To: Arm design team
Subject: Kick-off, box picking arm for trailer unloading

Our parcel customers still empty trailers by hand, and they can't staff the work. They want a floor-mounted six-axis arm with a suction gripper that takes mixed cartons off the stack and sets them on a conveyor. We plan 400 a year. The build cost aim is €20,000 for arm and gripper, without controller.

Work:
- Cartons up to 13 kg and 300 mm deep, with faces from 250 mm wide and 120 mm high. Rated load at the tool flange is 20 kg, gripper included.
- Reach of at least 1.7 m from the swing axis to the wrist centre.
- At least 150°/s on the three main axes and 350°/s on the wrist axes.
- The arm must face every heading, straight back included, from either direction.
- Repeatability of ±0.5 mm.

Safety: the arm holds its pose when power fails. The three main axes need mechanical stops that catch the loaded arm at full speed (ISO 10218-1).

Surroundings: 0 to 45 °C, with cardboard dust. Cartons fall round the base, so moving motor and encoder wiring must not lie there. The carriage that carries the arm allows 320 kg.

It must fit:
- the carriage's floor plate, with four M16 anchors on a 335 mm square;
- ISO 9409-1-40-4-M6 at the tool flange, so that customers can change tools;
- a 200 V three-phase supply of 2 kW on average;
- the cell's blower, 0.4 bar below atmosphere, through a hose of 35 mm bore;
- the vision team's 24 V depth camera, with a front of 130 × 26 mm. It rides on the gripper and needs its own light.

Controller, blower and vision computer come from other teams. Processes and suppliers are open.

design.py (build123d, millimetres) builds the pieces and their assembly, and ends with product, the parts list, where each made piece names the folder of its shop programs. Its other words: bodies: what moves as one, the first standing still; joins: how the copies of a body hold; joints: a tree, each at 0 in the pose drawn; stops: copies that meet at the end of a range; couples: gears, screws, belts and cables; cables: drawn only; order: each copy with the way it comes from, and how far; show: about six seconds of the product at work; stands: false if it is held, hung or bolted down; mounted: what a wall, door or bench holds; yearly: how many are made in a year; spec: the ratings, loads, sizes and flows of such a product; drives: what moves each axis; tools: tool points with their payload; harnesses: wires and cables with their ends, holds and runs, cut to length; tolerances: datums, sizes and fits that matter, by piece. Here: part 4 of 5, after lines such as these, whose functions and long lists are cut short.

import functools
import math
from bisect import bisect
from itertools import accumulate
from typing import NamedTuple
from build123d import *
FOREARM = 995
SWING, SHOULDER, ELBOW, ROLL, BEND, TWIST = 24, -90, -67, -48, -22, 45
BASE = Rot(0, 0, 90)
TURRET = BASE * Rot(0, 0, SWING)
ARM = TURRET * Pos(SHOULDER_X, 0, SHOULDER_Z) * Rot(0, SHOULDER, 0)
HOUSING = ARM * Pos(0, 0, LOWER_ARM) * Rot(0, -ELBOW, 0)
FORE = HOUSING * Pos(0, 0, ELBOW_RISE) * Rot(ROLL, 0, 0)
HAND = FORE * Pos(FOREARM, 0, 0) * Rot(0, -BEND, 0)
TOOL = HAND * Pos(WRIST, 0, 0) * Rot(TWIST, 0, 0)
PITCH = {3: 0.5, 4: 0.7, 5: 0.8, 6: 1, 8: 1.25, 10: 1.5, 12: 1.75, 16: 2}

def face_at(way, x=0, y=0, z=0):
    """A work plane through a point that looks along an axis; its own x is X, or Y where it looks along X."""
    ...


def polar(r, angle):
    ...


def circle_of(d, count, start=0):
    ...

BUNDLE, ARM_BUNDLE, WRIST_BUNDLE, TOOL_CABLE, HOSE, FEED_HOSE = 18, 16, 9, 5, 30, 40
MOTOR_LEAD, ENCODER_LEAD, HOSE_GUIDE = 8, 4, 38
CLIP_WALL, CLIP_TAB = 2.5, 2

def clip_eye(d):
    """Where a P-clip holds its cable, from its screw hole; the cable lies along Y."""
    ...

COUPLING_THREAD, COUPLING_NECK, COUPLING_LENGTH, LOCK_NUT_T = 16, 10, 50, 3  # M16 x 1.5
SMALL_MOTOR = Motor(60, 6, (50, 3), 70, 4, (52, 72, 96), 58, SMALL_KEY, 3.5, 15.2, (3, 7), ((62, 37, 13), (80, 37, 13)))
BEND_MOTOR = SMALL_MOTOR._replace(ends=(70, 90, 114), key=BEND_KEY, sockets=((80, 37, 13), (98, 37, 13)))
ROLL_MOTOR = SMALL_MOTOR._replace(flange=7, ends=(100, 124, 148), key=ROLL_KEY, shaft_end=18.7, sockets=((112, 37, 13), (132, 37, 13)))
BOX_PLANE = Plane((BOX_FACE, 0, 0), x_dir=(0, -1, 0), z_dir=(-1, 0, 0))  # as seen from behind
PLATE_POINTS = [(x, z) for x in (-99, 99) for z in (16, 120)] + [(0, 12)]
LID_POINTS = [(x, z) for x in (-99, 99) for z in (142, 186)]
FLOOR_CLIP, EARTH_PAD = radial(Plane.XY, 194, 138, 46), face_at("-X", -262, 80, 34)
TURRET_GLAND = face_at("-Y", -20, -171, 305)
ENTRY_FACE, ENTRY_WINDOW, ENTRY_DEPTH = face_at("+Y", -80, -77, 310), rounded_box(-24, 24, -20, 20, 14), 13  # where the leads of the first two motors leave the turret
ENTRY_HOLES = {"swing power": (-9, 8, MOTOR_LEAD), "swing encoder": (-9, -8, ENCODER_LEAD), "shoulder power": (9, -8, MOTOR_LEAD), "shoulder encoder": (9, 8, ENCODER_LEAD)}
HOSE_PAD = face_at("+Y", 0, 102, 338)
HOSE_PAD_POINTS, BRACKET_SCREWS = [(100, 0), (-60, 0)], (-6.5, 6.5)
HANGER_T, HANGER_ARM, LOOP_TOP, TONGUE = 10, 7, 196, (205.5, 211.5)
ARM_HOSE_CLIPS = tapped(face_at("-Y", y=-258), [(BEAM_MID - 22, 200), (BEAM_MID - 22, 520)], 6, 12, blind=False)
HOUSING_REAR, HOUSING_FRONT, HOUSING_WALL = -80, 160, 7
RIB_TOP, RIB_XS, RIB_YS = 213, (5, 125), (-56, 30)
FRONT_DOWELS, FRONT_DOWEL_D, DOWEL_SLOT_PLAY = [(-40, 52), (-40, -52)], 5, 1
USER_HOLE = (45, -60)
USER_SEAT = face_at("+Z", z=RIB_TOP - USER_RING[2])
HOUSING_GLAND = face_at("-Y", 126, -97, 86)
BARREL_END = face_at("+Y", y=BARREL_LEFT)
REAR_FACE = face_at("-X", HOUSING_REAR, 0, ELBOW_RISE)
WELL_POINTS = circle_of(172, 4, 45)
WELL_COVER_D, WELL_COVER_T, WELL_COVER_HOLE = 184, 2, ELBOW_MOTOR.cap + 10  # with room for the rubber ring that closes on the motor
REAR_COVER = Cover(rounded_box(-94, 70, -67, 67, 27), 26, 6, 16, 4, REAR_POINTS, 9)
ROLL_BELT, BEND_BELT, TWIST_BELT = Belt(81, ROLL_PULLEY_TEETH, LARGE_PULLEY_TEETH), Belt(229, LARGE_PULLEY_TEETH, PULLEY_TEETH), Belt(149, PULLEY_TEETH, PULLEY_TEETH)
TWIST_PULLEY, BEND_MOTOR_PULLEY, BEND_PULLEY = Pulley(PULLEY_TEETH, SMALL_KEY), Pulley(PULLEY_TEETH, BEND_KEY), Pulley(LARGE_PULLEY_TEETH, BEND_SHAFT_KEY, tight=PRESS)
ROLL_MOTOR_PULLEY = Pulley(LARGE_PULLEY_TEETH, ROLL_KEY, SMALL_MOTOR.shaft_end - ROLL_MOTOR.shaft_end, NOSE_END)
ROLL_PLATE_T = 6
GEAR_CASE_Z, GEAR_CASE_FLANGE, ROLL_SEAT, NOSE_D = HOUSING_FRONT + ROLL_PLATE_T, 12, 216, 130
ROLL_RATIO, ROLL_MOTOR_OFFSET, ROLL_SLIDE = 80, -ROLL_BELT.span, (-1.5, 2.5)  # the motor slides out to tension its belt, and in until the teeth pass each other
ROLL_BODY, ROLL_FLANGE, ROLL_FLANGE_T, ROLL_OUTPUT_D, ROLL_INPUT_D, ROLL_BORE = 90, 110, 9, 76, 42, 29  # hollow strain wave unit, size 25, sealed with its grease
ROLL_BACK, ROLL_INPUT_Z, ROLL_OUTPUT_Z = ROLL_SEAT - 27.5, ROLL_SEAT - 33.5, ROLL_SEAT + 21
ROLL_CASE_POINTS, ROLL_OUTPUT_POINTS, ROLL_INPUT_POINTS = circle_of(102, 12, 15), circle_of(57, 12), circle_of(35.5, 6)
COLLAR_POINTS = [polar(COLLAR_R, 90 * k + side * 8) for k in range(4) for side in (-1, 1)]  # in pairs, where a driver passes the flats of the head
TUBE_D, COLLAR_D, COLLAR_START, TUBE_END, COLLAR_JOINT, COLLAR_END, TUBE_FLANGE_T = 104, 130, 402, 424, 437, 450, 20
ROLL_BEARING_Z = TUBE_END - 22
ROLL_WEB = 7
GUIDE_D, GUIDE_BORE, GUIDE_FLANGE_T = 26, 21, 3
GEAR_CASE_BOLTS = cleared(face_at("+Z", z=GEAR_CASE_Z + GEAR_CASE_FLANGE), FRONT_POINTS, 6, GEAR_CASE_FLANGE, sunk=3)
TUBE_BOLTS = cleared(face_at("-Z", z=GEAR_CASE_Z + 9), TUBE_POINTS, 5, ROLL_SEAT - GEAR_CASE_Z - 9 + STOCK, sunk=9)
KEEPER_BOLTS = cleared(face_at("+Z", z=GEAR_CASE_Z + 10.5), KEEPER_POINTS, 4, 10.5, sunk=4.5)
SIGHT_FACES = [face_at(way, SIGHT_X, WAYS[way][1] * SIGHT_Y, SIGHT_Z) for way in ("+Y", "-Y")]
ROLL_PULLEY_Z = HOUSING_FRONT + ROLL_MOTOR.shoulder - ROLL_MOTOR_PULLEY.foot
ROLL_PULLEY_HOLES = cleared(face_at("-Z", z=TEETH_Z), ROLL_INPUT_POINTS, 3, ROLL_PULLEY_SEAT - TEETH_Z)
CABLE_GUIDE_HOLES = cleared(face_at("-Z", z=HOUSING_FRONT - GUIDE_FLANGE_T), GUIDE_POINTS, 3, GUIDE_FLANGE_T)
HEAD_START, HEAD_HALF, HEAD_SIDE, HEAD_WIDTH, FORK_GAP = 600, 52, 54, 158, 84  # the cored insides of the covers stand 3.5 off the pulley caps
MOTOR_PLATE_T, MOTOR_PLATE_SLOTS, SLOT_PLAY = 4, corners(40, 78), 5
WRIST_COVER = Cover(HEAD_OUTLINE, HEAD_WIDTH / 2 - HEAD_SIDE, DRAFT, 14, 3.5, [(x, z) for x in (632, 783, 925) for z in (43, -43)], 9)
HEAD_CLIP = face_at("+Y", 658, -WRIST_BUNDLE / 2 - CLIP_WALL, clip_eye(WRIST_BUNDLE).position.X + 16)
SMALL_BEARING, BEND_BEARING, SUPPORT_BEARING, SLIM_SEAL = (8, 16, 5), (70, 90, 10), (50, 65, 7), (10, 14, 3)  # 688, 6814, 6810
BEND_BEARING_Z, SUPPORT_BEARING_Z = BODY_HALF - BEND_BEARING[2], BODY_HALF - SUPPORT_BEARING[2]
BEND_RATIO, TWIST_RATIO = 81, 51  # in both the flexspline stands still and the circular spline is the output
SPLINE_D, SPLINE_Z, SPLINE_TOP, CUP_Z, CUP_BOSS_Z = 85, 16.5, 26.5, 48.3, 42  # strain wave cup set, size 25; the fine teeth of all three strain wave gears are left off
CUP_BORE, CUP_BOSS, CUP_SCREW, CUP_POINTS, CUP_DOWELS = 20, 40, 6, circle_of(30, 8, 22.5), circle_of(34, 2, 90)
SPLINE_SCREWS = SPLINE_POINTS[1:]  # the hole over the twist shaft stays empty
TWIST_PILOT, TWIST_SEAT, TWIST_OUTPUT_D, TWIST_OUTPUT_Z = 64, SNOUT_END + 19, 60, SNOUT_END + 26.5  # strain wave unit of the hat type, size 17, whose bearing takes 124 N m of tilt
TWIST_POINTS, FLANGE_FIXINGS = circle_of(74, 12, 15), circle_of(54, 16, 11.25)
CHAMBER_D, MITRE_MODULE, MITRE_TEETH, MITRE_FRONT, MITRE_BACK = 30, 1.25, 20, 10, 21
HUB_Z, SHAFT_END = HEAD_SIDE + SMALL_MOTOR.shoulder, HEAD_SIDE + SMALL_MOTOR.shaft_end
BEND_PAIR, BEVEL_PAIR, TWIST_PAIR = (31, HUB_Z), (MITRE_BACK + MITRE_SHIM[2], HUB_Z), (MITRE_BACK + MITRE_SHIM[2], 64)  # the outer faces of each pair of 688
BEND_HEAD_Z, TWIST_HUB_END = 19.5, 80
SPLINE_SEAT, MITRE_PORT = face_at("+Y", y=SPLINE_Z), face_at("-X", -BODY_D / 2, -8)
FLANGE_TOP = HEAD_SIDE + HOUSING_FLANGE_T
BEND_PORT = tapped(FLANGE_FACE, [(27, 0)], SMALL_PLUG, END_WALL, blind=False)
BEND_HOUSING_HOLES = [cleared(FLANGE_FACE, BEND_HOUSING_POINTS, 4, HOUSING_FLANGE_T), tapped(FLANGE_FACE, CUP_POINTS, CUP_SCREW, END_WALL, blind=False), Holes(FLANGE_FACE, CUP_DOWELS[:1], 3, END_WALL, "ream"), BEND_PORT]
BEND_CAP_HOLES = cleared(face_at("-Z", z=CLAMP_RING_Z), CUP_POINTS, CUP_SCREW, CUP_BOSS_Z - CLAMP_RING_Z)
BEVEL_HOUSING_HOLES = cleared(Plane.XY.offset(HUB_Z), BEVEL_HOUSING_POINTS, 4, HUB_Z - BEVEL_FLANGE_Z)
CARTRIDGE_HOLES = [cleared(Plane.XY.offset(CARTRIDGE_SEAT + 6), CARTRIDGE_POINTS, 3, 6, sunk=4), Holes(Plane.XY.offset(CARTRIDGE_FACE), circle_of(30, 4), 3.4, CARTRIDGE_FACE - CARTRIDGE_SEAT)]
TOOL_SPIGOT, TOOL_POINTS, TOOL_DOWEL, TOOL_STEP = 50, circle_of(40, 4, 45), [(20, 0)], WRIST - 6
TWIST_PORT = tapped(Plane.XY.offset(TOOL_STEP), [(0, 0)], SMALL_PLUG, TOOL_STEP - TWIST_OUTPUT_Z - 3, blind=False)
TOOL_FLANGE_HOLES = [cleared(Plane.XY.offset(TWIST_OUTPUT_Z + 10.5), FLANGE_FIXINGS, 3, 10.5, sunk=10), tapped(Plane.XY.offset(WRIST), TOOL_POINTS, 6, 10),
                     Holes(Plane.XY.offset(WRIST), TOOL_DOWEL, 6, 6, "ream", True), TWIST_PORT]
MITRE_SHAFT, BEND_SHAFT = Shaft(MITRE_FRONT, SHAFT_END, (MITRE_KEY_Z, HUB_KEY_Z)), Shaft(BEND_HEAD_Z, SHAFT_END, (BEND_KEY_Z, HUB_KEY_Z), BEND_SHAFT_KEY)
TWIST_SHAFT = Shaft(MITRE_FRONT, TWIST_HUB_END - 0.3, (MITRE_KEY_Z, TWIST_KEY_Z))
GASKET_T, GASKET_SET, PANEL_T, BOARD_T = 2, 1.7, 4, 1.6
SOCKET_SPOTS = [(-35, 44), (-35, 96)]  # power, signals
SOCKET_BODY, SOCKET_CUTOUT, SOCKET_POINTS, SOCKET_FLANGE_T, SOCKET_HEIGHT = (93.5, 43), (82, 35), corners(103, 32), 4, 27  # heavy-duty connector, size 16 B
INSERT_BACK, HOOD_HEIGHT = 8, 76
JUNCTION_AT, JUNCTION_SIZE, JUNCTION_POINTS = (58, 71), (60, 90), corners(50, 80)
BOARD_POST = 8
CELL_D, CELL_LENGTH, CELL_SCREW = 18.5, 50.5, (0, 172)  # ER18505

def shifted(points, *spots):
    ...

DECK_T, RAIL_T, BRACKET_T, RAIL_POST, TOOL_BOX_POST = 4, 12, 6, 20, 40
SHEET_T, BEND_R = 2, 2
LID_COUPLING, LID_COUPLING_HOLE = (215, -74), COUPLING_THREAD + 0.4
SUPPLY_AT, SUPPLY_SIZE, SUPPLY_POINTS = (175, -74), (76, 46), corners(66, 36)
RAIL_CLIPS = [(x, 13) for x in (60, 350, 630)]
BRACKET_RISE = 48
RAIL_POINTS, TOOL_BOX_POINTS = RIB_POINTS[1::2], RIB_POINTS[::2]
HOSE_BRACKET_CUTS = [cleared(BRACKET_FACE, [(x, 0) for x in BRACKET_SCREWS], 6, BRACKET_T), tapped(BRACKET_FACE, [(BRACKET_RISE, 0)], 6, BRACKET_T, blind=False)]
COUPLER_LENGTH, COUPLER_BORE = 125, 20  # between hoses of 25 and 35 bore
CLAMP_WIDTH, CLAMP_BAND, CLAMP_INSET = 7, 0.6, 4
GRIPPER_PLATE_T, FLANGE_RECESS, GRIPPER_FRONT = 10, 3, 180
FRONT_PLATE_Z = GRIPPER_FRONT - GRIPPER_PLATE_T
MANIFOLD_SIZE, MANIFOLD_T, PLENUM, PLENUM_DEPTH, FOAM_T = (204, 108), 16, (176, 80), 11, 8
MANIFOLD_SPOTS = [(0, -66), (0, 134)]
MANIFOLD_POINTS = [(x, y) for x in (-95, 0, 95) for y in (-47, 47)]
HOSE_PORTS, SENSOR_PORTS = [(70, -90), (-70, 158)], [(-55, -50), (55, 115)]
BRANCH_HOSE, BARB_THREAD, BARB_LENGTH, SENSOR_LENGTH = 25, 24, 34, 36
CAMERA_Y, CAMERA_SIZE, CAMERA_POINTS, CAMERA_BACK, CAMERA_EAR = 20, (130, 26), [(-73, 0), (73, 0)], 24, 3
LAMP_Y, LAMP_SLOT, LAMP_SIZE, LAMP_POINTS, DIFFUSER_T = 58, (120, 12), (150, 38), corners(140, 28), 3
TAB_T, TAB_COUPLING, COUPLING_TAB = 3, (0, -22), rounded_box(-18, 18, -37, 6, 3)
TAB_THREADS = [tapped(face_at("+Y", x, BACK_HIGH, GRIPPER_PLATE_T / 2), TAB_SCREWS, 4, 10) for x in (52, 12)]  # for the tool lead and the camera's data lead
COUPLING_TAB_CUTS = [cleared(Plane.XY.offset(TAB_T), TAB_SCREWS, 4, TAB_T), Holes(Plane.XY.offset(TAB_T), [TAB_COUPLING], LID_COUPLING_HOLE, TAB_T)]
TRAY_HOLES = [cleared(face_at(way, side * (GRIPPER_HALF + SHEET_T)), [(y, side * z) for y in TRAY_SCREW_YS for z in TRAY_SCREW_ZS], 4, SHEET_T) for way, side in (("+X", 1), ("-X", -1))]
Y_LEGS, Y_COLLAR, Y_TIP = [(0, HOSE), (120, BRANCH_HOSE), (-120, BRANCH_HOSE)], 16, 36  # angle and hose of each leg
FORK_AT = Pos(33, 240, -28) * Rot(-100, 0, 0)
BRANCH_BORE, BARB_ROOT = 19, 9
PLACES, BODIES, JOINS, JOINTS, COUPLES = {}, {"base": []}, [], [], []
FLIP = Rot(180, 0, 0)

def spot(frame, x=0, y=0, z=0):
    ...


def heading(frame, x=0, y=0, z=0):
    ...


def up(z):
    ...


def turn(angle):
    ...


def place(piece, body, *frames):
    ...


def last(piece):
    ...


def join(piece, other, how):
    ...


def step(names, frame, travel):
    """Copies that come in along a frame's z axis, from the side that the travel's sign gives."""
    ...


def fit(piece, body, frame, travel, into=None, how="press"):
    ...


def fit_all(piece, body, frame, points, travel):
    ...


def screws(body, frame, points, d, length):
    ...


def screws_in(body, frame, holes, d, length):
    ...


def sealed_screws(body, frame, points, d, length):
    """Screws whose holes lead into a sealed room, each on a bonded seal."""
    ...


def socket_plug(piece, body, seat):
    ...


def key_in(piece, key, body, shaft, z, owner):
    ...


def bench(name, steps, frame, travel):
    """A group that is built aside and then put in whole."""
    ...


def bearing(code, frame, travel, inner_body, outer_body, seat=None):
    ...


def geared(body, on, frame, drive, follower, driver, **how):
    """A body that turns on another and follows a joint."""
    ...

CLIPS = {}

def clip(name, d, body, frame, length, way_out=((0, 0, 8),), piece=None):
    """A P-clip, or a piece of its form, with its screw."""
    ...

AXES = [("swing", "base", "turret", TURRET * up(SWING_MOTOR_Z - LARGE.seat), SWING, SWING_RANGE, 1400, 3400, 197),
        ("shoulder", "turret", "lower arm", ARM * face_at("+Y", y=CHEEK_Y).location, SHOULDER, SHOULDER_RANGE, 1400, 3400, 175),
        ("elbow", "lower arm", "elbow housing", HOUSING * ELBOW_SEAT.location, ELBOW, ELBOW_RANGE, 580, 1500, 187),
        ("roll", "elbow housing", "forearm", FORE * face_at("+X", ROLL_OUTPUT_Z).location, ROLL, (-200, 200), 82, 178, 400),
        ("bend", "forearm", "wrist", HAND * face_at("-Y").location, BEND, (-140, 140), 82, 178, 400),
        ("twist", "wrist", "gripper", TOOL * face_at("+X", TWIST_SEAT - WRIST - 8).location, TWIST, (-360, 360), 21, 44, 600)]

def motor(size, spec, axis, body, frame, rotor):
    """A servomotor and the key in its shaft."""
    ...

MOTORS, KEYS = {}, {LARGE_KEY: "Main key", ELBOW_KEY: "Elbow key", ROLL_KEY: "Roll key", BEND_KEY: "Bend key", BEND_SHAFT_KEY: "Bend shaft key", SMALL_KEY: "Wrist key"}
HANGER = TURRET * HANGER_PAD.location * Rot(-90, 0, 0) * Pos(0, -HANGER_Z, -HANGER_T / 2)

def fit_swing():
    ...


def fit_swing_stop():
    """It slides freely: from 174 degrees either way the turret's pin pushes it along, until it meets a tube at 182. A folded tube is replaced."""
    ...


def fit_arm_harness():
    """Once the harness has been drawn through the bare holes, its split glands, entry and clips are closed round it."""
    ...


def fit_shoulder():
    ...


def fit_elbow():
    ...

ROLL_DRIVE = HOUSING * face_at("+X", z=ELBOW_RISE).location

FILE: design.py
PULLEYS = {TWIST_PULLEY: ("Pulley", "Pulley cap"), BEND_MOTOR_PULLEY: ("Bend motor pulley", "Pulley cap"), BEND_PULLEY: ("Large pulley", "Large pulley cap"),
           ROLL_MOTOR_PULLEY: ("Roll motor pulley", "Pulley nose")}


def pulley(wheel, body, foot, shaft=None):
    return fit(PULLEYS[wheel][0], body, foot, 20, shaft)


def pulley_cap(wheel, body, foot):
    return [fit(PULLEYS[wheel][1], body, foot, 10), fit("Countersunk screw", body, foot * up(wheel.top), 12)]


def fit_roll():
    """The drive is built and tensioned on the bench. Its dry belt is laid on the roll pulley in the open gear case, whose walls hold the loop open under the motor's pilot hole.
    The motor's pulley enters it slack, cone first; the motor is then drawn out until the gauge in a sight port reads right."""
    frame, body = ROLL_DRIVE, "elbow housing"
    output, plate, foot = frame * turn(ROLL), frame * up(HOUSING_FRONT), frame * up(ROLL_PULLEY_Z)
    seat = plate * Pos(ROLL_MOTOR_OFFSET, 0)
    shaft = seat * turn(ROLL_BELT.teeth % 2 * 180 / ROLL_BELT.driver)
    hub = shaft * up(ROLL_PULLEY_Z - HOUSING_FRONT)
    drive = [fit("Roll gear case", body, frame, 1), *[fit("Dowel 5x20", body, plate * Pos(x, y, -6.5), -15, "Roll gear case") for x, y in FRONT_DOWELS],
             step(place("Roll reducer housing", body, frame) + place("Roll reducer output", "forearm", output) + place("Roll wave generator", "roll input", frame), frame, 50),
             screws(body, frame * up(ROLL_SEAT + ROLL_FLANGE_T), ROLL_CASE_POINTS, 4, 16),
             fit("Roll pulley", "roll input", foot, -25), screws_in("roll input", foot, ROLL_PULLEY_HOLES, 3, 16),
             *bench("roll tube", [fit("Roll tube", body, frame, 1), bearing(6816, frame * up(ROLL_BEARING_Z), 30, "forearm", body, "Roll tube"),
                                  fit("Roll shaft seal", body, frame * up(TUBE_END - 1) * FLIP, -20, "Roll tube")], frame, 40),
             screws_in(body, frame, TUBE_BOLTS, 5, 55),
             fit("Roll belt", body, foot, -25), fit("Nut plate", body, seat * up(ROLL_PLATE_T), -20), fit("Roll motor plate", body, plate, -20), screws_in(body, frame, KEEPER_BOLTS, 4, 16),
             *bench("roll motor", [*motor("Roll", ROLL_MOTOR, "roll", body, seat * FLIP, shaft * FLIP), pulley(ROLL_MOTOR_PULLEY, "roll rotor", hub), *pulley_cap(ROLL_MOTOR_PULLEY, "roll rotor", hub)], frame, -40),
             screws(body, seat * FLIP * up(ROLL_MOTOR.flange), ROLL_MOTOR.holes, 4, 16),
             *[fit("Sight plug", body, frame * face.location * up(-2), 15) for face in SIGHT_FACES],
             fit("Cable guide", body, frame, -95), screws_in(body, frame, CABLE_GUIDE_HOLES, 3, 8), fit("Cable bush", body, plate * up(-GUIDE_FLANGE_T), -20, "Cable guide")]
    steps = [*bench("roll drive", drive, frame, 160),
             screws_in(body, frame, GEAR_CASE_BOLTS, 6, 30),
             fit("Roll shaft", "forearm", output, 200), screws("forearm", output * up(ROLL_OUTPUT_Z + ROLL_WEB), ROLL_OUTPUT_POINTS, 4, 16),
             step(place("Forearm", "forearm", FORE), frame, 20), screws("forearm", output * up(COLLAR_END), COLLAR_POINTS, 6, 25)]
    geared("roll input", body, frame * up(ROLL_BACK), "roll", "Roll wave generator-1", "Roll reducer output-1", ratio=-ROLL_RATIO, unit=True)
    geared("roll rotor", body, seat, "roll input", "Roll motor pulley-1", "Roll pulley-1", belt="Roll belt-1")
    return steps


LEFT_SIDE, RIGHT_SIDE = (FORE * face_at(way, FOREARM).location for way in ("+Y", "-Y"))
TWIST_DRIVE = HAND * face_at("+X").location
GRIPPER = TOOL * face_at("+X").location


def input_bearings(housing, between, on, frame, body, pair, sealed=True):
    """A housing with its two bearings, the spacer between them and the lip seal."""
    start, outer = pair[0], pair[1] - SMALL_BEARING[2]
    steps = [fit(housing, on, frame, 1), bearing(688, frame * up(start), -10, body, on, housing)]
    steps += [fit("Wrist shaft seal", on, frame * up(outer - 0.5) * FLIP, -12, housing)] if sealed else []
    return [*steps, fit(between, body, frame, 45), bearing(688, frame * up(outer), 10, body, on, housing)]


def headed_shaft(piece, spec, body, frame, wheel, *shims):
    """The shaft with its wheel goes through the bearings, and then gets its second key."""
    steps = [fit(piece, body, frame, 1), key_in(KEYS[spec.key], spec.key, body, frame, spec.keys[0], piece), fit(wheel, body, frame, 75), *[fit(shim, body, frame * up(MITRE_BACK), 65) for shim in shims]]
    return [*bench(body, steps, frame, -65), key_in(KEYS[spec.key], spec.key, body, frame, spec.keys[1], piece)]


def fit_wrist():
    left, right, ahead, flange = HAND * face_at("+Y").location, HAND * face_at("-Y").location, TWIST_DRIVE, TWIST_DRIVE * turn(TWIST)
    shaft = ahead * turn(BEND + 180 / MITRE_TEETH)
    wrist = [fit("Wrist body", "wrist", HAND, 1),
             fit("Bend circular spline", "wrist", left, 30), screws("wrist", left * up(SPLINE_TOP), SPLINE_SCREWS, 4, 20),
             bearing(6814, left * up(BEND_BEARING_Z), 20, "forearm", "wrist", "Wrist body"),
             bearing(6810, right * up(SUPPORT_BEARING_Z), 20, "forearm", "wrist", "Wrist body"),
             *bench("twist cartridge", [*input_bearings("Twist cartridge", "Twist spacer", "wrist", ahead, "twist input", TWIST_PAIR, sealed=False),
                                        *headed_shaft("Twist shaft", TWIST_SHAFT, "twist input", shaft, "Mitre gear", "Mitre shim")], ahead, 60),
             screws_in("wrist", ahead, CARTRIDGE_HOLES[0], 3, 12),
             step(place("Twist reducer housing", "wrist", ahead) + place("Twist reducer output", "gripper", flange), ahead, 30),
             screws("wrist", ahead * up(TWIST_SEAT), TWIST_POINTS, 3, 25),
             fit("Twist wave generator", "twist input", shaft, 25), fit("Washer screw", "twist input", shaft * up(TWIST_HUB_END), 10),
             *bench("tool flange", [fit("Tool flange", "gripper", flange, 1), fit("Dowel 6x12", "gripper", GRIPPER * Pos(*TOOL_DOWEL[0], -5.5), 15, "Tool flange")], flange, 10),
             screws_in("gripper", flange, TOOL_FLANGE_HOLES[0], 3, 16),
             socket_plug("Wrist grease plug", "gripper", flange * TWIST_PORT.plane.location), socket_plug("Wrist grease plug", "wrist", HAND * MITRE_PORT.location)]
    bend = [fit("Bend housing", "forearm", LEFT_SIDE, 1), fit("Dowel 3x12", "forearm", LEFT_SIDE * Pos(*CUP_DOWELS[0], FLANGE_TOP - 13), 15, "Bend housing"),
            fit("Bend flexspline", "forearm", LEFT_SIDE, -25),
            *bench("bend cap", input_bearings("Bend cap", "Bend spacer", "forearm", LEFT_SIDE, "bend input", BEND_PAIR), LEFT_SIDE, -45),
            screws_in("forearm", LEFT_SIDE, BEND_CAP_HOLES, CUP_SCREW, 16),
            *headed_shaft("Bend shaft", BEND_SHAFT, "bend input", LEFT_SIDE, "Bend wave generator"), pulley(BEND_PULLEY, "bend input", LEFT_SIDE * up(HUB_Z), "Bend shaft"),
            socket_plug("Wrist grease plug", "forearm", LEFT_SIDE * BEND_PORT.plane.location * Pos(*BEND_PORT.points[0]))]
    bevel = [*input_bearings("Bevel housing", "Bevel spacer", "forearm", RIGHT_SIDE, "cross shaft", BEVEL_PAIR), *headed_shaft("Mitre shaft", MITRE_SHAFT, "cross shaft", RIGHT_SIDE, "Mitre gear", "Mitre shim"),
             pulley(TWIST_PULLEY, "cross shaft", RIGHT_SIDE * up(HUB_Z)), fit("Fork shim", "forearm", RIGHT_SIDE * up(HEAD_SIDE), -50)]
    steps = [*bench("wrist", wrist, ahead, 130),
             *bench("bend drive", bend, LEFT_SIDE, 45), screws_in("forearm", LEFT_SIDE, BEND_HOUSING_HOLES[0], 4, 14),
             *bench("bevel drive", bevel, RIGHT_SIDE, 55), screws_in("forearm", RIGHT_SIDE, BEVEL_HOUSING_HOLES, 4, 14)]
    geared("bend input", "forearm", LEFT_SIDE * up(CUP_BOSS_Z), "bend", "Bend wave generator-1", "Bend circular spline-1", ratio=-BEND_RATIO, unit=True)
    geared("twist input", "wrist", ahead * up(MITRE_BACK), "twist", "Twist wave generator-1", "Twist reducer output-1", ratio=TWIST_RATIO, unit=True)
    # The cross shaft's bearings sit in the forearm, so the twist motor also turns a degree for each degree of bend; it is hinged on the wrist
    geared("cross shaft", "wrist", RIGHT_SIDE * up(MITRE_BACK), "twist input", "Mitre gear-2", "Mitre gear-1", ratio=-1)
    return steps


def fit_belt_drive(axis, size, spec, side, driven, belt, wheels, clock):
    body, seat = f"{axis} rotor", side * Pos(-belt.span, 0, HEAD_SIDE)
    shaft = seat * turn(belt.teeth % 2 * 180 / belt.driver)
    hub, follower = shaft * up(spec.shoulder), last(PULLEYS[wheels[0]][0])
    steps = [*bench(f"{axis} motor", [*motor(size, spec, axis, "forearm", seat * FLIP * turn(clock), shaft * FLIP),
                                      fit("Wrist motor plate", "forearm", seat, 20), screws("forearm", seat * FLIP * up(spec.flange), spec.holes, 4, 10)], side, 125),
             screws("forearm", seat * up(MOTOR_PLATE_T), MOTOR_PLATE_SLOTS, 4, 12),
             pulley(wheels[1], body, hub), fit(f"{axis.capitalize()} belt", "forearm", side * up(HUB_Z), 15), *pulley_cap(wheels[0], driven, side * up(HUB_Z)), *pulley_cap(wheels[1], body, hub)]
    geared(body, "forearm", seat, driven, last(PULLEYS[wheels[1]][0]), follower, belt=f"{axis.capitalize()} belt-1")
    return steps


BOARDS = {}


def fit_board(piece, body, face, points, parts_inward=False):
    """A board on four posts, with its parts away from the face or toward it."""
    BOARDS[piece] = face * (up(BOARD_POST + BOARD_T) * FLIP if parts_inward else up(BOARD_POST))
    return [fit_all("Standoff M3x8", body, face, points, 10), step(place(piece, body, BOARDS[piece]), face, 10), screws(body, face * up(BOARD_POST + BOARD_T), points, 3, 6)]


PANEL = BASE * BOX_PLANE.location * up(GASKET_SET)
CELL_CLIP = PANEL * Pos(*CELL_SCREW) * turn(90) * FLIP


def fit_connector_box():
    plate = [fit("Connector plate", "base", PANEL, 1), fit_all("Base socket", "base", PANEL * up(PANEL_T), SOCKET_SPOTS, 20),
             screws("base", PANEL * up(PANEL_T + SOCKET_FLANGE_T), shifted(SOCKET_POINTS, *SOCKET_SPOTS), 4, 8),
             *fit_board("Encoder board", "base", PANEL * Pos(*JUNCTION_AT) * FLIP, JUNCTION_POINTS)]
    cover = [fit("Battery cover", "base", PANEL, 1), fit("Cell clip", "base", CELL_CLIP, 10), *sealed_screws("base", PANEL * up(PANEL_T), [CELL_SCREW], 6, 14),
             fit("Nut M6", "base", CELL_CLIP * up(CLIP_TAB), 10), fit("Backup cell", "base", CELL_CLIP * clip_eye(CELL_D) * Rot(90, 0, 0), 40, "Cell clip", "clamp")]
    return [fit("Box gasket", "base", PANEL * up(-GASKET_SET), 10), *bench("connector plate", plate, PANEL, 40), screws("base", PANEL * up(PANEL_T), PLATE_POINTS, 4, 12),
            *bench("battery cover", cover, PANEL, 40), screws("base", PANEL * up(PANEL_T), LID_POINTS, 4, 12),
            *[fit("Connector hood", "base", PANEL * Pos(x, y, PANEL_T + SOCKET_HEIGHT), 30) for x, y in SOCKET_SPOTS]]


DECK = HOUSING * up(RIB_TOP + DECK_T)
RAIL = DECK * up(RAIL_POST)
COUPLER_X = -80


def hose_end(d, body, root, fitting):
    return [fit(f"Hose cuff {d}", body, root, 30, fitting), fit(f"Hose clamp {d}", body, root * up(CLAMP_INSET), 30, f"Hose cuff {d}", "clamp")]


def fit_dress():
    body, pad_face = "elbow housing", TURRET * HOSE_PAD.location
    steps = [fit("Deck ring", body, HOUSING * USER_SEAT.location * Pos(*USER_HOLE), 10, "Elbow housing", "glue"),
             *bench("elbow deck", [fit("Elbow deck", body, DECK * up(-DECK_T), 1), fit("Deck grommet", body, DECK * Pos(*USER_HOLE, -DECK_T), 10, "Elbow deck", "snap"),
                                   *fit_board("Supply board", body, DECK * Pos(*SUPPLY_AT), SUPPLY_POINTS)], DECK, 20),
             fit_all(f"Standoff M6x{RAIL_POST}", body, DECK, RAIL_POINTS, 20), fit_all(f"Standoff M6x{TOOL_BOX_POST}", body, DECK, TOOL_BOX_POINTS, 20),
             fit("Hose rail", body, RAIL, 10), screws(body, RAIL * up(RAIL_T), RAIL_POINTS, 6, 20)]
    for k, (x, y) in enumerate(RAIL_CLIPS, 1):
        steps += clip(f"rail {k}", HOSE_GUIDE, body, RAIL * Pos(x, y, RAIL_T) * turn(90), 12, piece="Hose guide")
    for k, point in enumerate(ARM_HOSE_CLIPS.points, 1):
        steps += clip(f"arm {k}", HOSE, "lower arm", ARM * ARM_HOSE_CLIPS.plane.location * Pos(*point) * turn(180), 12)
    for name, d, point in zip(("coupler", "feed"), (HOSE, FEED_HOSE), reversed(HOSE_PAD_POINTS)):
        strap = pad_face * Pos(*point) * turn(-90)
        steps += [fit("Hose bracket", "turret", strap, 10), screws_in("turret", strap, HOSE_BRACKET_CUTS[0], 6, 14), *clip(name, d, "turret", strap * Pos(BRACKET_RISE, 0, BRACKET_T) * turn(180), 8)]
        if name == "coupler":
            coupler = CLIPS[name][1] * Rot(90, 0, 0) * up(COUPLER_X - point[0])
            steps += [fit("Hose coupler", "turret", coupler, 70, f"P-clip {HOSE}", "clamp"),
                      *hose_end(HOSE, "turret", coupler * FLIP, "Hose coupler"), *hose_end(FEED_HOSE, "turret", coupler * up(COUPLER_LENGTH), "Hose coupler")]
    return steps


BEHIND_FRONT, HOSE_FORK = GRIPPER * up(FRONT_PLATE_Z), GRIPPER * FORK_AT


def fit_branches():
    """The Y piece with the two hoses that carry it."""
    body, steps = "gripper", [fit("Hose Y piece", "gripper", HOSE_FORK, 1)]
    for hose, (angle, _), port in zip(("Lower branch hose", "Upper branch hose"), Y_LEGS[1:], HOSE_PORTS):
        roots = [HOSE_FORK * Rot(0, angle, 0) * up(Y_COLLAR) * turn(90), BEHIND_FRONT * Pos(*port) * FLIP * up(BARB_ROOT)]
        steps += bench(hose.lower(), [fit(hose, body, GRIPPER, 1, "Hose Y piece"), *[fit(f"Hose clamp {BRANCH_HOSE}", body, root * up(CLAMP_INSET), -14, hose, "clamp") for root in roots]], roots[0], 24)
    JOINS.extend([f"{side} branch hose-1", f"Hose barb-{k}", "press"] for k, side in enumerate(("Lower", "Upper"), 1))
    return bench("branches", [*steps, *hose_end(HOSE, body, HOSE_FORK * up(Y_COLLAR) * turn(90), "Hose Y piece")], GRIPPER, -30)


def fit_gripper():
    body, front = "gripper", [fit("Front plate", "gripper", BEHIND_FRONT, 1)]
    for x, y in MANIFOLD_SPOTS:
        face = GRIPPER * Pos(x, y, GRIPPER_FRONT)
        front += [fit("Manifold gasket", body, face, 10), fit("Manifold", body, face * up(GASKET_SET), 10), screws(body, BEHIND_FRONT * Pos(x, y) * FLIP, MANIFOLD_POINTS, 4, 20),
                  fit("Pad backing", body, face * up(GASKET_SET + MANIFOLD_T), 10, "Manifold", "glue"),
                  fit("Foam pad", body, face * up(GASKET_SET + MANIFOLD_T + GASKET_T), 10, "Pad backing", "glue")]
    camera = BEHIND_FRONT * Pos(0, CAMERA_Y) * FLIP
    front += [fit("Depth camera", body, camera, 30), screws(body, camera * up(CAMERA_EAR), CAMERA_POINTS, 4, 12),
              *fit_board("Lamp board", body, BEHIND_FRONT * Pos(0, LAMP_Y) * FLIP, LAMP_POINTS, parts_inward=True),
              fit("Diffuser", body, GRIPPER * Pos(0, LAMP_Y, GRIPPER_FRONT), 40, "Front plate", "glue"),
              *[fit(piece, body, BEHIND_FRONT * Pos(*point) * FLIP, 15) for piece, points in (("Hose barb", HOSE_PORTS), ("Vacuum sensor", SENSOR_PORTS)) for point in points], *fit_branches()]
    tray = [[holes._replace(points=holes.points[k::2]) for holes in TRAY_HOLES] for k in (0, 1)]
    couplings = []
    for piece, seat in zip(("Tool coupling", "Data coupling"), TAB_THREADS):
        tab = GRIPPER * up(-FLANGE_RECESS) * seat.plane.location
        couplings += [fit("Coupling tab", body, tab, 10), screws_in(body, tab, COUPLING_TAB_CUTS[0], 4, 10),
                      fit(piece, body, tab * Pos(*TAB_COUPLING, TAB_T), 15), fit("Lock nut", body, tab * Pos(*TAB_COUPLING) * FLIP, 15)]
    return [fit("Back plate", body, GRIPPER * up(-FLANGE_RECESS), 20),
            screws(body, GRIPPER * up(GRIPPER_PLATE_T - FLANGE_RECESS), TOOL_POINTS, 6, 16), *couplings,
            fit("Gripper tray", body, GRIPPER, 20), *[screws_in(body, GRIPPER, holes, 4, 10) for holes in tray[0]],
            *bench("suction face", front, GRIPPER, 60), *[screws_in(body, GRIPPER, holes, 4, 10) for holes in tray[1]]]


def fit_covers():
    """The cast covers and the elbow motor's close on a bead of liquid sealant."""
    body, well, rear, lid = "elbow housing", HOUSING * BARREL_END.location, HOUSING * REAR_FACE.location, DECK * up(TOOL_BOX_POST)
    steps = [*bench("elbow motor cover", [fit("Elbow motor cover", body, well, 1), fit("Motor ring", body, well, 10, "Elbow motor cover", "snap")], well, 40),
             screws(body, well * up(WELL_COVER_T), WELL_POINTS, 4, 8),
             fit("Rear cover", body, rear, 20), screws_in(body, rear, REAR_COVER.holes, 4, 16),
             *bench("tool box", [fit("Tool box", body, DECK, 1), fit("Tool coupling", body, lid * Pos(*LID_COUPLING, SHEET_T), 15), fit("Lock nut", body, lid * Pos(*LID_COUPLING) * FLIP, 45)], DECK, 50),
             screws(body, lid * up(SHEET_T), TOOL_BOX_POINTS, 6, 12)]
    join("Motor ring", "Elbow motor encoder", "press")
    for side in (LEFT_SIDE, RIGHT_SIDE):
        face = side * Pos(-FOREARM, 0, HEAD_SIDE)
        steps += [fit("Wrist cover", "forearm", face, 30), screws_in("forearm", face, WRIST_COVER.holes, 4, 16)]
    return steps


# Screws are class 12.9 and, but for the earth screw, go in with medium thread locker; the wrist's flanges close on liquid sealant. Locker, sealant and grease are no pieces
ORDER = [*bench("base and turret", fit_swing(), BASE, 100), *fit_shoulder(), *fit_elbow(), *fit_roll(), *fit_wrist(),
         *fit_belt_drive("twist", "Wrist", SMALL_MOTOR, RIGHT_SIDE, "cross shaft", TWIST_BELT, (TWIST_PULLEY, TWIST_PULLEY), 180),
         *clip("head", WRIST_BUNDLE, "forearm", FORE * HEAD_CLIP.location * turn(90), 10),
         *fit_belt_drive("bend", "Bend", BEND_MOTOR, LEFT_SIDE, "bend input", BEND_BELT, (BEND_PULLEY, BEND_MOTOR_PULLEY), 0),
         *fit_dress(), *fit_arm_harness(), *fit_swing_stop(), *fit_connector_box(), *fit_covers(), *fit_gripper()]


# ---------------------------------------------------------------- wiring
ENCODER_AMPS, BRAKE_AMPS, TOOL_AMPS = 0.1, 0.5, 0.4
USER_NETS = ["+24V", "GND", "VAC1", "VAC2", "LAMP", "SCREEN"]
TOOL_NETS = ["+24VT", *USER_NETS[1:]]
ENCODER_SUPPLY, CAMERA_NETS = ["+5V", "GND"], TOOL_NETS[:2]
COLOURS = ("red", "black", "orange", "white", "blue", "yellow", "violet", "grey")
SLEEVES = "numbered sleeves"


def link_nets(k):
    """An encoder's data pair keeps its twist and its own screen all the way to the signal socket."""
    return [f"PS{k}+", f"PS{k}-", f"SCREEN{k}"]


def encoder_nets(k):
    return [*ENCODER_SUPPLY, "BAT", "GND", *link_nets(k)]


def sensor_nets(k):
    return ["+24VT", "GND", f"VAC{k}"]


def end_on(copy, plug, frame, at, out, row, **more):
    return {"on": copy, "by": plug, "at": spot(frame, *at), "out": heading(frame, *out), "row": heading(frame, *row), **more}


def held(copy, frame, z=0):
    return {"by": copy, "at": spot(frame, z=z), "along": heading(frame, z=1)}


def closed_round(copy, frame, z=0):
    """A split piece, which is fitted once the harness lies in its place."""
    return {**held(copy, frame, z), "after": copy}


def clipped(*names):
    return {name: closed_round(CLIPS[name][0], CLIPS[name][1] * Rot(-90, 0, 0)) for name in names}


def breakout(body, frame, at, along):
    return {"body": body, "at": spot(frame, *at), "along": heading(frame, *along)}


def led(frame, *points):
    return [spot(frame, *point) for point in points]


def covered(cover, *via):
    return {"via": list(via), "cover": cover}


def cable(kind, d, start, end, nets, amps, pins=range(1, 9)):
    """A screen's drain wire has a pin of its own at each end."""
    cores = [(net, pin, "green" if net.startswith("SCREEN") else colour) for net, pin, colour in zip(nets, pins, COLOURS)]
    return {"kind": kind, "d": d, "from": start, "to": end, "cores": [[net, str(k), str(pin), colour, amps if net[0] in "+G" else 0.01] for k, (net, pin, colour) in enumerate(cores, 1)]}


# for each axis: power plug, encoder plug, phase wire, rated amps
FEEDS = [*[("M17 6", "M12 8", "AWG14", 14)] * 2, ("Mini-Fit 2x3", "Micro-Fit 2x4", "AWG16", 8.5), ("Micro-Fit 2x3", "Nano-Fit 2x4", "AWG20", 4.2),
         ("Micro-Fit 2x3", "Nano-Fit 2x4", "AWG22", 2.5), ("Micro-Fit 2x3", "Nano-Fit 2x4", "AWG22", 1.6)]
# The forearm's harness parts from the arm's at four plug pairs behind the rear cover: their places across the elbow housing
BREAK_X, BREAKS = -10, {"bend power": (44, 172), "bend encoder": (22, 172), "twist power": (44, 150), "twist encoder": (22, 150)}
ENCODER_CABLE = "6x0.14 screened twisted-pair robot cable"
# The wrist's harness goes through the bare guide tube on the bench, one plug behind the other, before its bush is closed; roll shaft and forearm are then slid over it.
ARM_HARNESS, WRIST_HARNESS = ({"name": name, "after": after, "ends": {}, "wires": [], "cables": []} for name, after in (("Arm", "Hose coupler-1"), ("Wrist", "Cable guide-1")))

for k, ((axis, *_), (*kinds, gauge, amps)) in enumerate(zip(AXES, FEEDS), 1):
    (spec, frame, names), parted = MOTORS[axis], f"{axis} power" in BREAKS
    for end, plug, (z, reach, _) in zip((f"{axis} power", f"{axis} encoder"), kinds, spec.sockets):
        (WRIST_HARNESS if parted else ARM_HARNESS)["ends"][end] = end_on(names[bisect(spec.ends, z)], plug, frame, (reach, 0, z), (1, 0, 0), (0, 1, 0), keyed=SLEEVES)
        if parted:
            for harness, name, other, way in ((ARM_HARNESS, end, f"Wrist.{end} break", -1), (WRIST_HARNESS, f"{end} break", f"Arm.{end}", 1)):
                harness["ends"][name] = {"by": plug, "mates": other, "body": "elbow housing", "at": spot(HOUSING, BREAK_X, *BREAKS[end]), "out": heading(HOUSING, way), "row": heading(HOUSING, y=1), "keyed": SLEEVES}
    ARM_HARNESS["ends"] |= {ref: {"board": "Encoder board-1", "ref": ref, "keyed": SLEEVES} for ref in (f"J1{k}", f"J2{k}")}
    leads = [*[(f"{phase}{k}", f"{gauge} flex PTFE 600 V {colour}", amps) for phase, colour in zip("UVW", ("red", "white", "blue"))],
             (f"BRAKE{k}+", "AWG24 flex PTFE brown", BRAKE_AMPS), (f"BRAKE{k}-", "AWG24 flex PTFE black", BRAKE_AMPS), ("PE", f"{gauge} flex PTFE 600 V green-yellow", 0)]
    outlet = f"{axis} power"
    if outlet in ENTRY_HOLES:  # outside the castings its cores lie in a jacket, on which the entry and the plug's gland seal
        outlet, (x, y, d) = f"{axis} jacket", ENTRY_HOLES[outlet]
        ARM_HARNESS["ends"][outlet] = {"by": "strip", **breakout("turret", TURRET * ENTRY_FACE.location, (x, y, -ENTRY_DEPTH - 12), (0, 0, 1))}
        ARM_HARNESS["cables"].append({"kind": "4x2 + 2x0.2 PUR motor cable 600 V", "d": d, "from": outlet, "to": f"{axis} power",
                                      "cores": [[net, str(pin), str(pin), wire, load] for pin, (net, wire, load) in enumerate(leads, 1)]})
    for pin, (net, wire, load) in enumerate(leads, 1):
        ARM_HARNESS["wires"].append([net, "earth star.1" if net == "PE" else f"power.{5 * (k - 1) + pin}", f"{outlet}.{pin}", wire, load])
        WRIST_HARNESS["wires"] += [[net, f"{axis} power break.{pin}", f"{axis} power.{pin}", wire, load]] * parted
    ARM_HARNESS["cables"] += [cable(ENCODER_CABLE, ENCODER_LEAD, f"J1{k}", f"{axis} encoder", encoder_nets(k), ENCODER_AMPS),
                              cable("2x0.14 screened twisted-pair cable", 3, f"J2{k}", "signals", link_nets(k), 0, range(3 * k, 3 * k + 3))]
    WRIST_HARNESS["cables"] += [cable(ENCODER_CABLE, ENCODER_LEAD, f"{axis} encoder break", f"{axis} encoder", encoder_nets(k), ENCODER_AMPS)] * parted

# Across the swing the cores are laid up with a short twist in one smooth PUR jacket. It rolls as a U against the greased liners, from the trough's floor up to the turret's roof.
LOOP_R, LOOP_LOW, LOOP_TURN = 157, 27, 402
ROLLING_LOOP = [*[(angle, LOOP_LOW) for angle in range(LOOP_TURN - 168, LOOP_TURN, 42)],
                *[(LOOP_TURN + math.degrees(x / LOOP_R), (LOOP_LOW + LOOP_TOP) / 2 + z) for x, z in circle_of(LOOP_TOP - LOOP_LOW, 8, -90)[:5]],
                *[(LOOP_TURN - angle, LOOP_TOP) for angle in (25, 55)]]  # round the pedestal: angle, height
ARM_HARNESS["ends"] |= {
    "J1": {"board": "Encoder board-1", "ref": "J1"}, "user": {"board": "Supply board-1", "ref": "J1", "fitted_in_place": True, "keyed": SLEEVES},
    "earth": end_on("Base-1", "ring M6", BASE * EARTH_PAD.location, (0, 0, 0), (0, -1, 0), (0, 0, 1)), "earth star": {"by": "splice", **breakout("base", BASE, (-232, 66, 84), (-1, 0, 0.3))},
    "earth contact": end_on("Base socket-1", "ferrule", PANEL * Pos(*SOCKET_SPOTS[0]), (-36, 13, PANEL_T - INSERT_BACK), (0, 0, -1), (0, 1, 0)),  # the insert's first-make, last-break contact
    **{name: end_on("Connector plate-1", "heavy-duty 40", PANEL, (*SOCKET_SPOTS[k], PANEL_T - INSERT_BACK), (0, 0, -1), (1, 0, 0), drawn=f"Base socket-{k + 1}", amps=16,
                    fitted_in_place=True, keyed="coding pins") for k, name in enumerate(("power", "signals"))}}
ARM_HARNESS["holds"] = {
    **clipped("floor", "cheek power", "cheek encoder", "lower mouth", "upper mouth"),
    "hanger": {"tie": "Cable hanger-1", "at": spot(HANGER, 0, LOOP_TOP, HANGER_T / 2), "along": heading(HANGER, x=1)},
    **{f"{end} entry": closed_round("Cable entry-1", TURRET * ENTRY_FACE.location * Pos(x, y), -5) for end, (x, y, _) in ENTRY_HOLES.items()},
    "turret gland": closed_round("Cable gland-1", TURRET * TURRET_GLAND.location, 14), "elbow gland": closed_round("Cable gland-2", HOUSING * HOUSING_GLAND.location, 14),
    "deck": held("Deck grommet-1", DECK * Pos(*USER_HOLE), -DECK_T / 2),
    "box": breakout("base", BASE, (-195, 28, 44), (1, -0.55, -0.2)), "links": breakout("base", BASE, (-225, -12, 100), (0, -1, -0.2)),
    "turret": breakout("turret", TURRET, (-62, -138, 252), (-0.1, 0.55, 0.8)), "elbow": breakout("elbow housing", HOUSING, (124, -25, 87), (-0.2, 1, 0)),
    "rear": breakout("elbow housing", HOUSING, (-15, 5, 108), (-1, 0, 0))}
ARM_HARNESS["runs"] = [
    ["power", 160, "box"], ["signals", 160, "box"], *[[f"J1{k}", 130 + 15 * ((k - 1) % 3), "box"] for k in range(1, 7)],
    covered("ties", "signals", 100, "links"), covered("twisted", "links", 90, "J1"), *[["links", 90 + 12 * ((k - 1) % 3), f"J2{k}"] for k in range(1, 7)],
    ["box", 75, "earth star"], ["earth star", 70, "earth"], ["earth star", 110, "earth contact"],
    covered("ties", "box", 90, "floor"),
    covered("shrink", "floor", 1125, *led(BASE, *[(*polar(LOOP_R, angle), z) for angle, z in ROLLING_LOOP]), "hanger"),
    covered("ties", "hanger", 150, *led(TURRET, (5, -153, LOOP_TOP), (-36, -152, 206), (-55, -146, 228)), "turret"),
    covered("ties", "turret", 160, *led(TURRET, (-50, -110, 288), (-25, -120, 304), (-20, -155, 305)), "turret gland"),
    ["turret", 74, "swing jacket"], ["turret", 82, "shoulder jacket"],
    ["swing jacket", 20, "swing power entry", 190, *led(TURRET, (-108, -48, 295), (-145, -46, 288), (-172, -22, 304)), "swing power"],
    ["turret", 100, "swing encoder entry", 185, *led(TURRET, (-100, -45, 345), (-130, -15, 400)), "swing encoder"],
    ["shoulder jacket", 20, "shoulder power entry", 170, *led(TURRET, (-72, -48, 345), (-45, -66, 390)), "cheek power", 140, *led(TURRET, (-6, -58, 478), (-10, -20, 503)), "shoulder power"],
    ["turret", 85, "shoulder encoder entry", 175, *led(TURRET, (-58, -52, 325), (-28, -70, 385)), "cheek encoder", 285, *led(TURRET, (10, -45, 476), (-25, 40, 492), (5, 105, 505)), "shoulder encoder"],
    covered("sleeve", "turret gland", 430, *led(TURRET, (-5, -255, 320), (80, -275, 380), (150, -255, 460), (130, -225, 520)), "lower mouth", 544, "upper mouth",
            450, *led(ARM, (22, -222, 725), (45, -250, 790), (105, -265, 775), (132, -228, 705), (128, -160, 680)), "elbow gland"),
    ["elbow gland", 90, "elbow"],
    covered("ties", "elbow", 170, *led(HOUSING, (85, 10, 90), (25, -8, 100)), "elbow power"), ["elbow", 195, *led(HOUSING, (90, 25, 98), (25, 44, 110)), "elbow encoder"],
    ["elbow", 155, *led(HOUSING, (98, 22, 104), (58, 28, 134)), "roll power"], ["elbow", 180, *led(HOUSING, (92, 26, 102), (40, 32, 128)), "roll encoder"],
    ["elbow", 270, *led(HOUSING, (100, 35, 110), (62, 30, 170), (48, -25, 182)), "deck", 114, *led(HOUSING, (54, -61, 241), (80, -66, 249)), "user"],
    covered("ties", "elbow", 170, *led(HOUSING, (90, 12, 98), (35, 14, 110)), "rear"),
    *[["rear", 140, *led(HOUSING, (-62, y - 8, (z + 108) / 2)), end] for end, (y, z) in BREAKS.items()]]
ARM_HARNESS["wires"] += [*[["PE", "earth star.1", f"{end}.1", "AWG14 PTFE 600 V green-yellow", 0] for end in ("earth", "earth contact")],
                         *[[net, f"signals.{pin}", f"J1.{pin}", f"AWG24 {colour}", 6 * ENCODER_AMPS] for pin, (net, colour) in enumerate(zip(ENCODER_SUPPLY, COLOURS), 1)]]
ARM_HARNESS["cables"].append(cable("6x0.2 screened robot cable", TOOL_CABLE, "user", "signals", USER_NETS, TOOL_AMPS, range(31, 37)))

WRIST_HARNESS["holds"] = {**clipped("head"), "bush": closed_round("Cable bush-1", ROLL_DRIVE, HOUSING_FRONT),
                          "breaks": breakout("elbow housing", HOUSING, (78, 18, 156), (1, -0.3, -0.2)), "wrist": breakout("forearm", FORE, (730, 0, 38), (1, 0, 0))}
WRIST_HARNESS["runs"] = [*[[f"{end} break", 90, "breaks"] for end in BREAKS], ["breaks", 90, "bush", 498, "head", 80, *led(FORE, (686, 0, 34)), "wrist"],
                         ["wrist", 110, *led(FORE, (785, -12, 22)), "bend power"], ["wrist", 120, *led(FORE, (786, -26, 22)), "bend encoder"],
                         ["wrist", 75, *led(FORE, (758, 5, 18)), "twist power"], ["wrist", 80, *led(FORE, (758, 16, 20)), "twist encoder"]]

BACKUP_LEAD = {
    "name": "Backup lead", "after": "@connector plate",
    "ends": {"cell": end_on("Backup cell-1", "lead", PLACES["Backup cell"][0], (0, 0, -CELL_LENGTH / 2), (0, 0, -1), (1, 0, 0)), "board": {"board": "Encoder board-1", "ref": "BT1"}},
    "runs": [covered("twisted", "cell", 150, *led(BASE, (-285, -60, 165), (-270, -75, 135), (-262, -70, 112)), "board")],
    "wires": [["CELL", "cell.1", "board.1", "AWG26 red", 0.001], ["GND", "cell.2", "board.2", "AWG26 black", 0.001]]}


def coupling_tail(name, k, board, ref, length, way, after):
    """From a tool coupling to a board."""
    ends = {"coupling": end_on(f"Tool coupling-{k}", "lead", PLACES["Tool coupling"][k - 1], (0, 0, -COUPLING_NECK), (0, 0, -1), (0, 1, 0), pitch=1.2), "board": {"board": board, "ref": ref, "keyed": SLEEVES}}
    return {"name": name, "after": after, "ends": ends, "runs": [covered("ties", "coupling", length, *way, "board")],
            "wires": [[net, f"coupling.{pin}", f"board.{pin}", f"AWG24 {colour}", TOOL_AMPS if pin < 3 else 0.01] for pin, (net, colour) in enumerate(zip(TOOL_NETS, COLOURS), 1)]}


def gripper_lead(name, ref, copy, at, length, way, kind, nets, amps, pins):
    return {"name": name, "ends": {"board": {"board": "Lamp board-1", "ref": ref, "keyed": SLEEVES}, "unit": end_on(copy, f"M8 {max(pins)}", BEHIND_FRONT, at, (0, 0, -1), (1, 0, 0), keyed=SLEEVES)},
            "runs": [["board", length, *led(BEHIND_FRONT, way), "unit"]], "cables": [cable(kind, 3.5, "board", "unit", nets, amps, pins)]}


# The camera's Ethernet passes no board: one screened cable comes along the hose to the data coupling, whose moulded lead plugs into the camera.
DATA_LEAD = {
    "name": "Data lead", "runs": [["coupling", 160, *led(GRIPPER, (12, 50, 45)), "camera"]], "cables": [{"kind": "Cat5e screened Ethernet cable", "d": 4.5, "from": "coupling", "to": "camera", "amps": 0.01}],
    "ends": {"coupling": end_on("Data coupling-1", "mould", PLACES["Data coupling"][0], (0, 0, -COUPLING_NECK), (0, 0, -1), (0, 1, 0)),
             "camera": end_on("Depth camera-1", "M8 4", BEHIND_FRONT, (15, CAMERA_Y, -CAMERA_BACK), (0, 0, -1), (1, 0, 0), keyed="D coding")}}
HARNESSES = [ARM_HARNESS, WRIST_HARNESS, BACKUP_LEAD, DATA_LEAD,
             coupling_tail("Tool box tail", 1, "Supply board-1", "J2", 100, led(HOUSING, (214, -56, 238), (198, -48, 248), (192, -64, 250)), "Hose coupler-1"),
             coupling_tail("Gripper tail", 2, "Lamp board-1", "J1", 165, led(GRIPPER, (52, 66, 60)), "@suction face"),
             gripper_lead("Camera lead", "J2", "Depth camera-1", (-15, CAMERA_Y, -CAMERA_BACK), 140, (-35, 43, -88), "2x0.14 sensor cable", CAMERA_NETS, 0.2, (1, 3)),
             gripper_lead("Lower sensor lead", "J3", "Vacuum sensor-1", (*SENSOR_PORTS[0], -SENSOR_LENGTH), 190, (-55, -5, -108), "3x0.14 sensor cable", sensor_nets(1), 0.02, (1, 3, 4)),
             gripper_lead("Upper sensor lead", "J4", "Vacuum sensor-2", (*SENSOR_PORTS[1], -SENSOR_LENGTH), 140, (55, 88, -98), "3x0.14 sensor cable", sensor_nets(2), 0.02, (1, 3, 4))]


def way_on(body, frame, *points):
    """Points of a hose, each with its direction there."""
    return [[body, spot(frame, *at), heading(frame, *along)] for at, along in points]


def way_through(body, name, bore=HOSE):
    return way_on(body, CLIPS[name][1], *[((0, y, (HOSE - bore) / 2), (0, -1, 0)) for y in (12, -12)])


def beside(way, side, reach):
    """The way of a lead that is taped along a hose, and starts on the given side of it."""
    points, side = [], Vector(side)
    for body, at, along in way:
        side = (side - Vector(along) * side.dot(Vector(along))).normalized()
        points.append([body, spot(Pos(Vector(at) + side * reach)), along])
    return points


def into_coupling(frame, x):
    """Past the Y piece to a coupling on the gripper."""
    return way_on("gripper", HOSE_FORK, ((x, -21, Y_TIP), (0, 0, -1))) + way_on("gripper", frame, ((0, 0, COUPLING_LENGTH), (0, 0, -1)))


BLUE, BLACK, ALUMINIUM, STEEL, RUBBER = "#1450b4 paint", "black paint", "aluminium", "bright steel", "black rubber"
COUPLER = PLACES["Hose coupler"][0]
# The suction hose from the cell's blower and release valve, with the tool lead and the camera's data cable taped along it. They are drawn and not laid as harnesses
# The hose slides in the rail's three guides: to the 625 that are free beyond the rail, the bow behind the elbow gives 135 at least, and the tool lead rolls out of its loop.
# The joints' ranges are the bare arm's. With the hose on, the controller keeps to the limits below, which take 745 at most; a top pick is made with the gripper turned a quarter, and takes 620.
DRESSED_ROLL, DRESSED_BEND, DRESSED_LEAN, DRESSED_AWAY = 90, 90, 90, 30  # lean: roll and twist added up; away: the part of the bend that leads away from the Y piece
FEED_WAY = [*way_on("base", TURRET, ((-165, 380, 21), (0.7, -0.7, 0)), ((-78, 305, 71), (1, -0.3, 0.9))),
            *way_on("turret", TURRET, ((12, 295, 142), (1, -0.2, 0.45)), ((180, 230, 178), (1, -0.3, 0.4)), ((281, 195, 292), (0.3, -0.3, 1)), ((255, 145, 385), (-0.8, -0.4, 0.7)), ((170, 130.5, 415), (-1, 0, 0))),
            *way_on("turret", CLIPS["feed"][1], ((0, 10, 0), (0, 1, 0))), *way_on("turret", COUPLER, *[((0, 0, COUPLER_LENGTH + z), (0, 0, -1)) for z in (14, 0)])]
ARM_WAY = [*way_on("turret", COUPLER, ((0, 0, 0), (0, 0, -1))),
           *way_on("turret", TURRET, ((-150, 118, 403), (-1, -0.3, -0.15)), ((-215, 0, 385), (0.1, -1, 0)), ((-135, -215, 380), (0.55, -0.85, 0)), ((10, -320, 385), (1, -0.2, 0.1)),
                   ((120, -322, 465), (0, 0.2, 1)), ((50, -290, 537), (-1, 0.35, 0.1))),
           *way_through("lower arm", "arm 1"), *way_through("lower arm", "arm 2"), *way_on("lower arm", ARM, ((-33, -278, 682), (-0.55, 0, 0.83))),
           *way_on("elbow housing", HOUSING, ((-70, -268, -30), (-0.6, 0.15, 0.8)), ((-112, -195, 130), (0, 0.55, 0.85)), ((-62, -55, 256), (0.75, 0.6, 0.25)))]
RAIL_WAY = [*[point for k in (1, 2, 3) for point in way_through("elbow housing", f"rail {k}", HOSE_GUIDE)],
            *way_on("elbow housing", HOUSING, ((761, 0, 322), (1, 0.15, 0.6)), ((905, 10, 405), (1, 0, 0.45))),
            *way_on("gripper", HOUSING, ((1100, 10, 470), (1, 0, 0.1))), *way_on("gripper", HOSE_FORK, *[((0, 0, z), (0, 0, -1)) for z in (Y_TIP, Y_COLLAR)])]
LEAD_REACH, OVER_CLIP = (HOSE + TOOL_CABLE + 1) / 2, 3
DRESS_PACK = [
    (FEED_HOSE, RUBBER, FEED_WAY), (HOSE, RUBBER, ARM_WAY + RAIL_WAY),
    (TOOL_CABLE, RUBBER, [*way_on("elbow housing", PLACES["Tool coupling"][0], ((0, 0, COUPLING_LENGTH), (0, 0, 1))),
                          *way_on("elbow housing", HOUSING, ((180, -58, 366), (-1, 0.35, 0)), ((112, -32, 352), (-1, 0.3, -0.3)), ((80, -18, 316), (0, 0.15, -1)), ((115, -12, 284.5), (1, 0, 0))),
                          *beside(RAIL_WAY[2:-2], heading(HOUSING, 0, 1, 5), LEAD_REACH), *into_coupling(PLACES["Tool coupling"][1], 0)]),
    (TOOL_CABLE, "#77797c rubber", [*beside(FEED_WAY, (0, 0, 1), LEAD_REACH + OVER_CLIP + (FEED_HOSE - HOSE) / 2)[:-1], *beside(ARM_WAY[::-1], heading(HOUSING, 0, -1, 1), LEAD_REACH + OVER_CLIP)[::-1],
                                    *beside(RAIL_WAY[:-2], heading(HOUSING, 0, -1, 5), LEAD_REACH), *into_coupling(PLACES["Data coupling"][0], -8)])]


# ---------------------------------------------------------------- pieces
IRON, CAST_ALLOY, BAR_ALLOY, SHEET_ALLOY = "ductile iron", "aluminium A356", "aluminium 6061-T6", "aluminium 5052-H32"
SHAFT_STEEL, GEAR_STEEL, PLATE_STEEL, SHIM_STEEL = "steel C45", "case-hardening steel 16MnCr5", "mild steel S235", "stainless steel 304"
FRAME_STEEL, TOUGH_STEEL, ACETAL = "structural steel S355", "alloy steel 42CrMo4", "acetal (POM)"
MADE = {"Base": ("cast iron", BLUE), "Turret": (IRON, BLUE), "Lower arm": (IRON, BLUE), "Elbow housing": (IRON, BLUE),
        "Main input gear": (GEAR_STEEL, STEEL), "Elbow input gear": (GEAR_STEEL, STEEL),
        "Elbow motor cover": (SHEET_ALLOY, BLUE), "Rear cover": (CAST_ALLOY, BLUE), "Roll motor plate": (PLATE_STEEL, BLUE), "Roll gear case": (CAST_ALLOY, BLUE),
        "Roll pulley": (BAR_ALLOY, ALUMINIUM), "Large pulley": (SHAFT_STEEL, "blackened steel"), "Roll tube": (BAR_ALLOY, BLUE), "Roll shaft": (IRON, BLUE), "Cable guide": (ACETAL, "white plastic"),
        "Forearm": (CAST_ALLOY, BLUE), "Wrist cover": (CAST_ALLOY, BLUE), "Wrist motor plate": (PLATE_STEEL, "zinc steel"), "Wrist body": (CAST_ALLOY, BLUE),
        "Bend housing": (SHAFT_STEEL, "blackened steel"), "Bend cap": (SHAFT_STEEL, STEEL), "Bevel housing": (SHAFT_STEEL, "blackened steel"), "Twist cartridge": (BAR_ALLOY, ALUMINIUM),
        "Bevel spacer": (SHAFT_STEEL, STEEL), "Twist spacer": (SHAFT_STEEL, STEEL),
        "Mitre shaft": (SHAFT_STEEL, STEEL), "Bend shaft": (SHAFT_STEEL, STEEL), "Pulley": (BAR_ALLOY, ALUMINIUM), "Pulley cap": (BAR_ALLOY, ALUMINIUM), "Tool flange": (SHAFT_STEEL, "blackened steel"),
        "Box gasket": ("rubber NBR", RUBBER), "Connector plate": (PLATE_STEEL, "zinc steel"), "Battery cover": (PLATE_STEEL, BLUE),
        "Encoder board": ("FR4", "green"), "Supply board": ("FR4", "green"), "Lamp board": ("FR4", "green"),
        "Elbow deck": (SHEET_ALLOY, ALUMINIUM), "Tool box": (SHEET_ALLOY, ALUMINIUM), "Hose rail": (BAR_ALLOY, BLACK), "Hose bracket": (BAR_ALLOY, ALUMINIUM), "Hose coupler": (BAR_ALLOY, ALUMINIUM),
        "Back plate": (BAR_ALLOY, ALUMINIUM), "Front plate": (BAR_ALLOY, ALUMINIUM), "Gripper tray": (SHEET_ALLOY, ALUMINIUM), "Manifold": (BAR_ALLOY, ALUMINIUM),
        "Manifold gasket": ("rubber NBR", RUBBER), "Pad backing": ("rubber NBR", RUBBER), "Foam pad": ("foam", "#2b2b2b foam"), "Diffuser": ("acrylic", "white plastic"), "Coupling tab": (SHEET_ALLOY, ALUMINIUM),
        "Large pulley cap": (BAR_ALLOY, ALUMINIUM), "Bend spacer": (SHAFT_STEEL, STEEL), "Twist shaft": (SHAFT_STEEL, STEEL), "Fork shim": (SHIM_STEEL, "stainless steel"),
        "Base hatch": (PLATE_STEEL, BLUE), "Swing stop": (SHAFT_STEEL, "blackened steel"), "Cable hanger": (PLATE_STEEL, "zinc steel"),
        "Stop bracket": (FRAME_STEEL, BLUE), "Stop rod": (TOUGH_STEEL, "blackened steel"), "Crush tube": (PLATE_STEEL, "zinc steel"), "Floor liner": (ACETAL, "white plastic"), "Wall liner": (ACETAL, "white plastic"),
        "Roll motor pulley": (BAR_ALLOY, ALUMINIUM), "Pulley nose": (BAR_ALLOY, ALUMINIUM), "Bend motor pulley": (BAR_ALLOY, ALUMINIUM), "Nut plate": (PLATE_STEEL, "zinc steel")}
SCREWS = sorted((name for name in PLACES if name.startswith("Screw M")), key=lambda name: [int(size) for size in name[7:].split("x")])


def bought(name, finish, grams, material="steel", **more):
    return {"bought": name, "finish": finish, "material": material, "grams": grams, **more}


def threads(points, d, z0, z1, male=False, pitch=None):
    return [{"male": male, "d": d, "pitch": pitch or PITCH[d], "from": [x, y, z0], "to": [x, y, z1]} for x, y in points]


def stud(d, length, pitch=None):
    return threads([(0, 0)], d, 0, -length, True, pitch)


def bought_motor(size, spec, name, grams):
    d, depth = spec.end_thread
    return {f"{size} motor stator": bought(name, BLACK, 0.55 * grams), f"{size} motor brake": bought(name, BLACK, 0.2 * grams), f"{size} motor encoder": bought(name, BLACK, 0.04 * grams, ALUMINIUM),
            f"{size} motor rotor": bought(name, STEEL, 0.21 * grams, threads=threads([(0, 0)], d, -spec.shaft_end, depth - spec.shaft_end))}
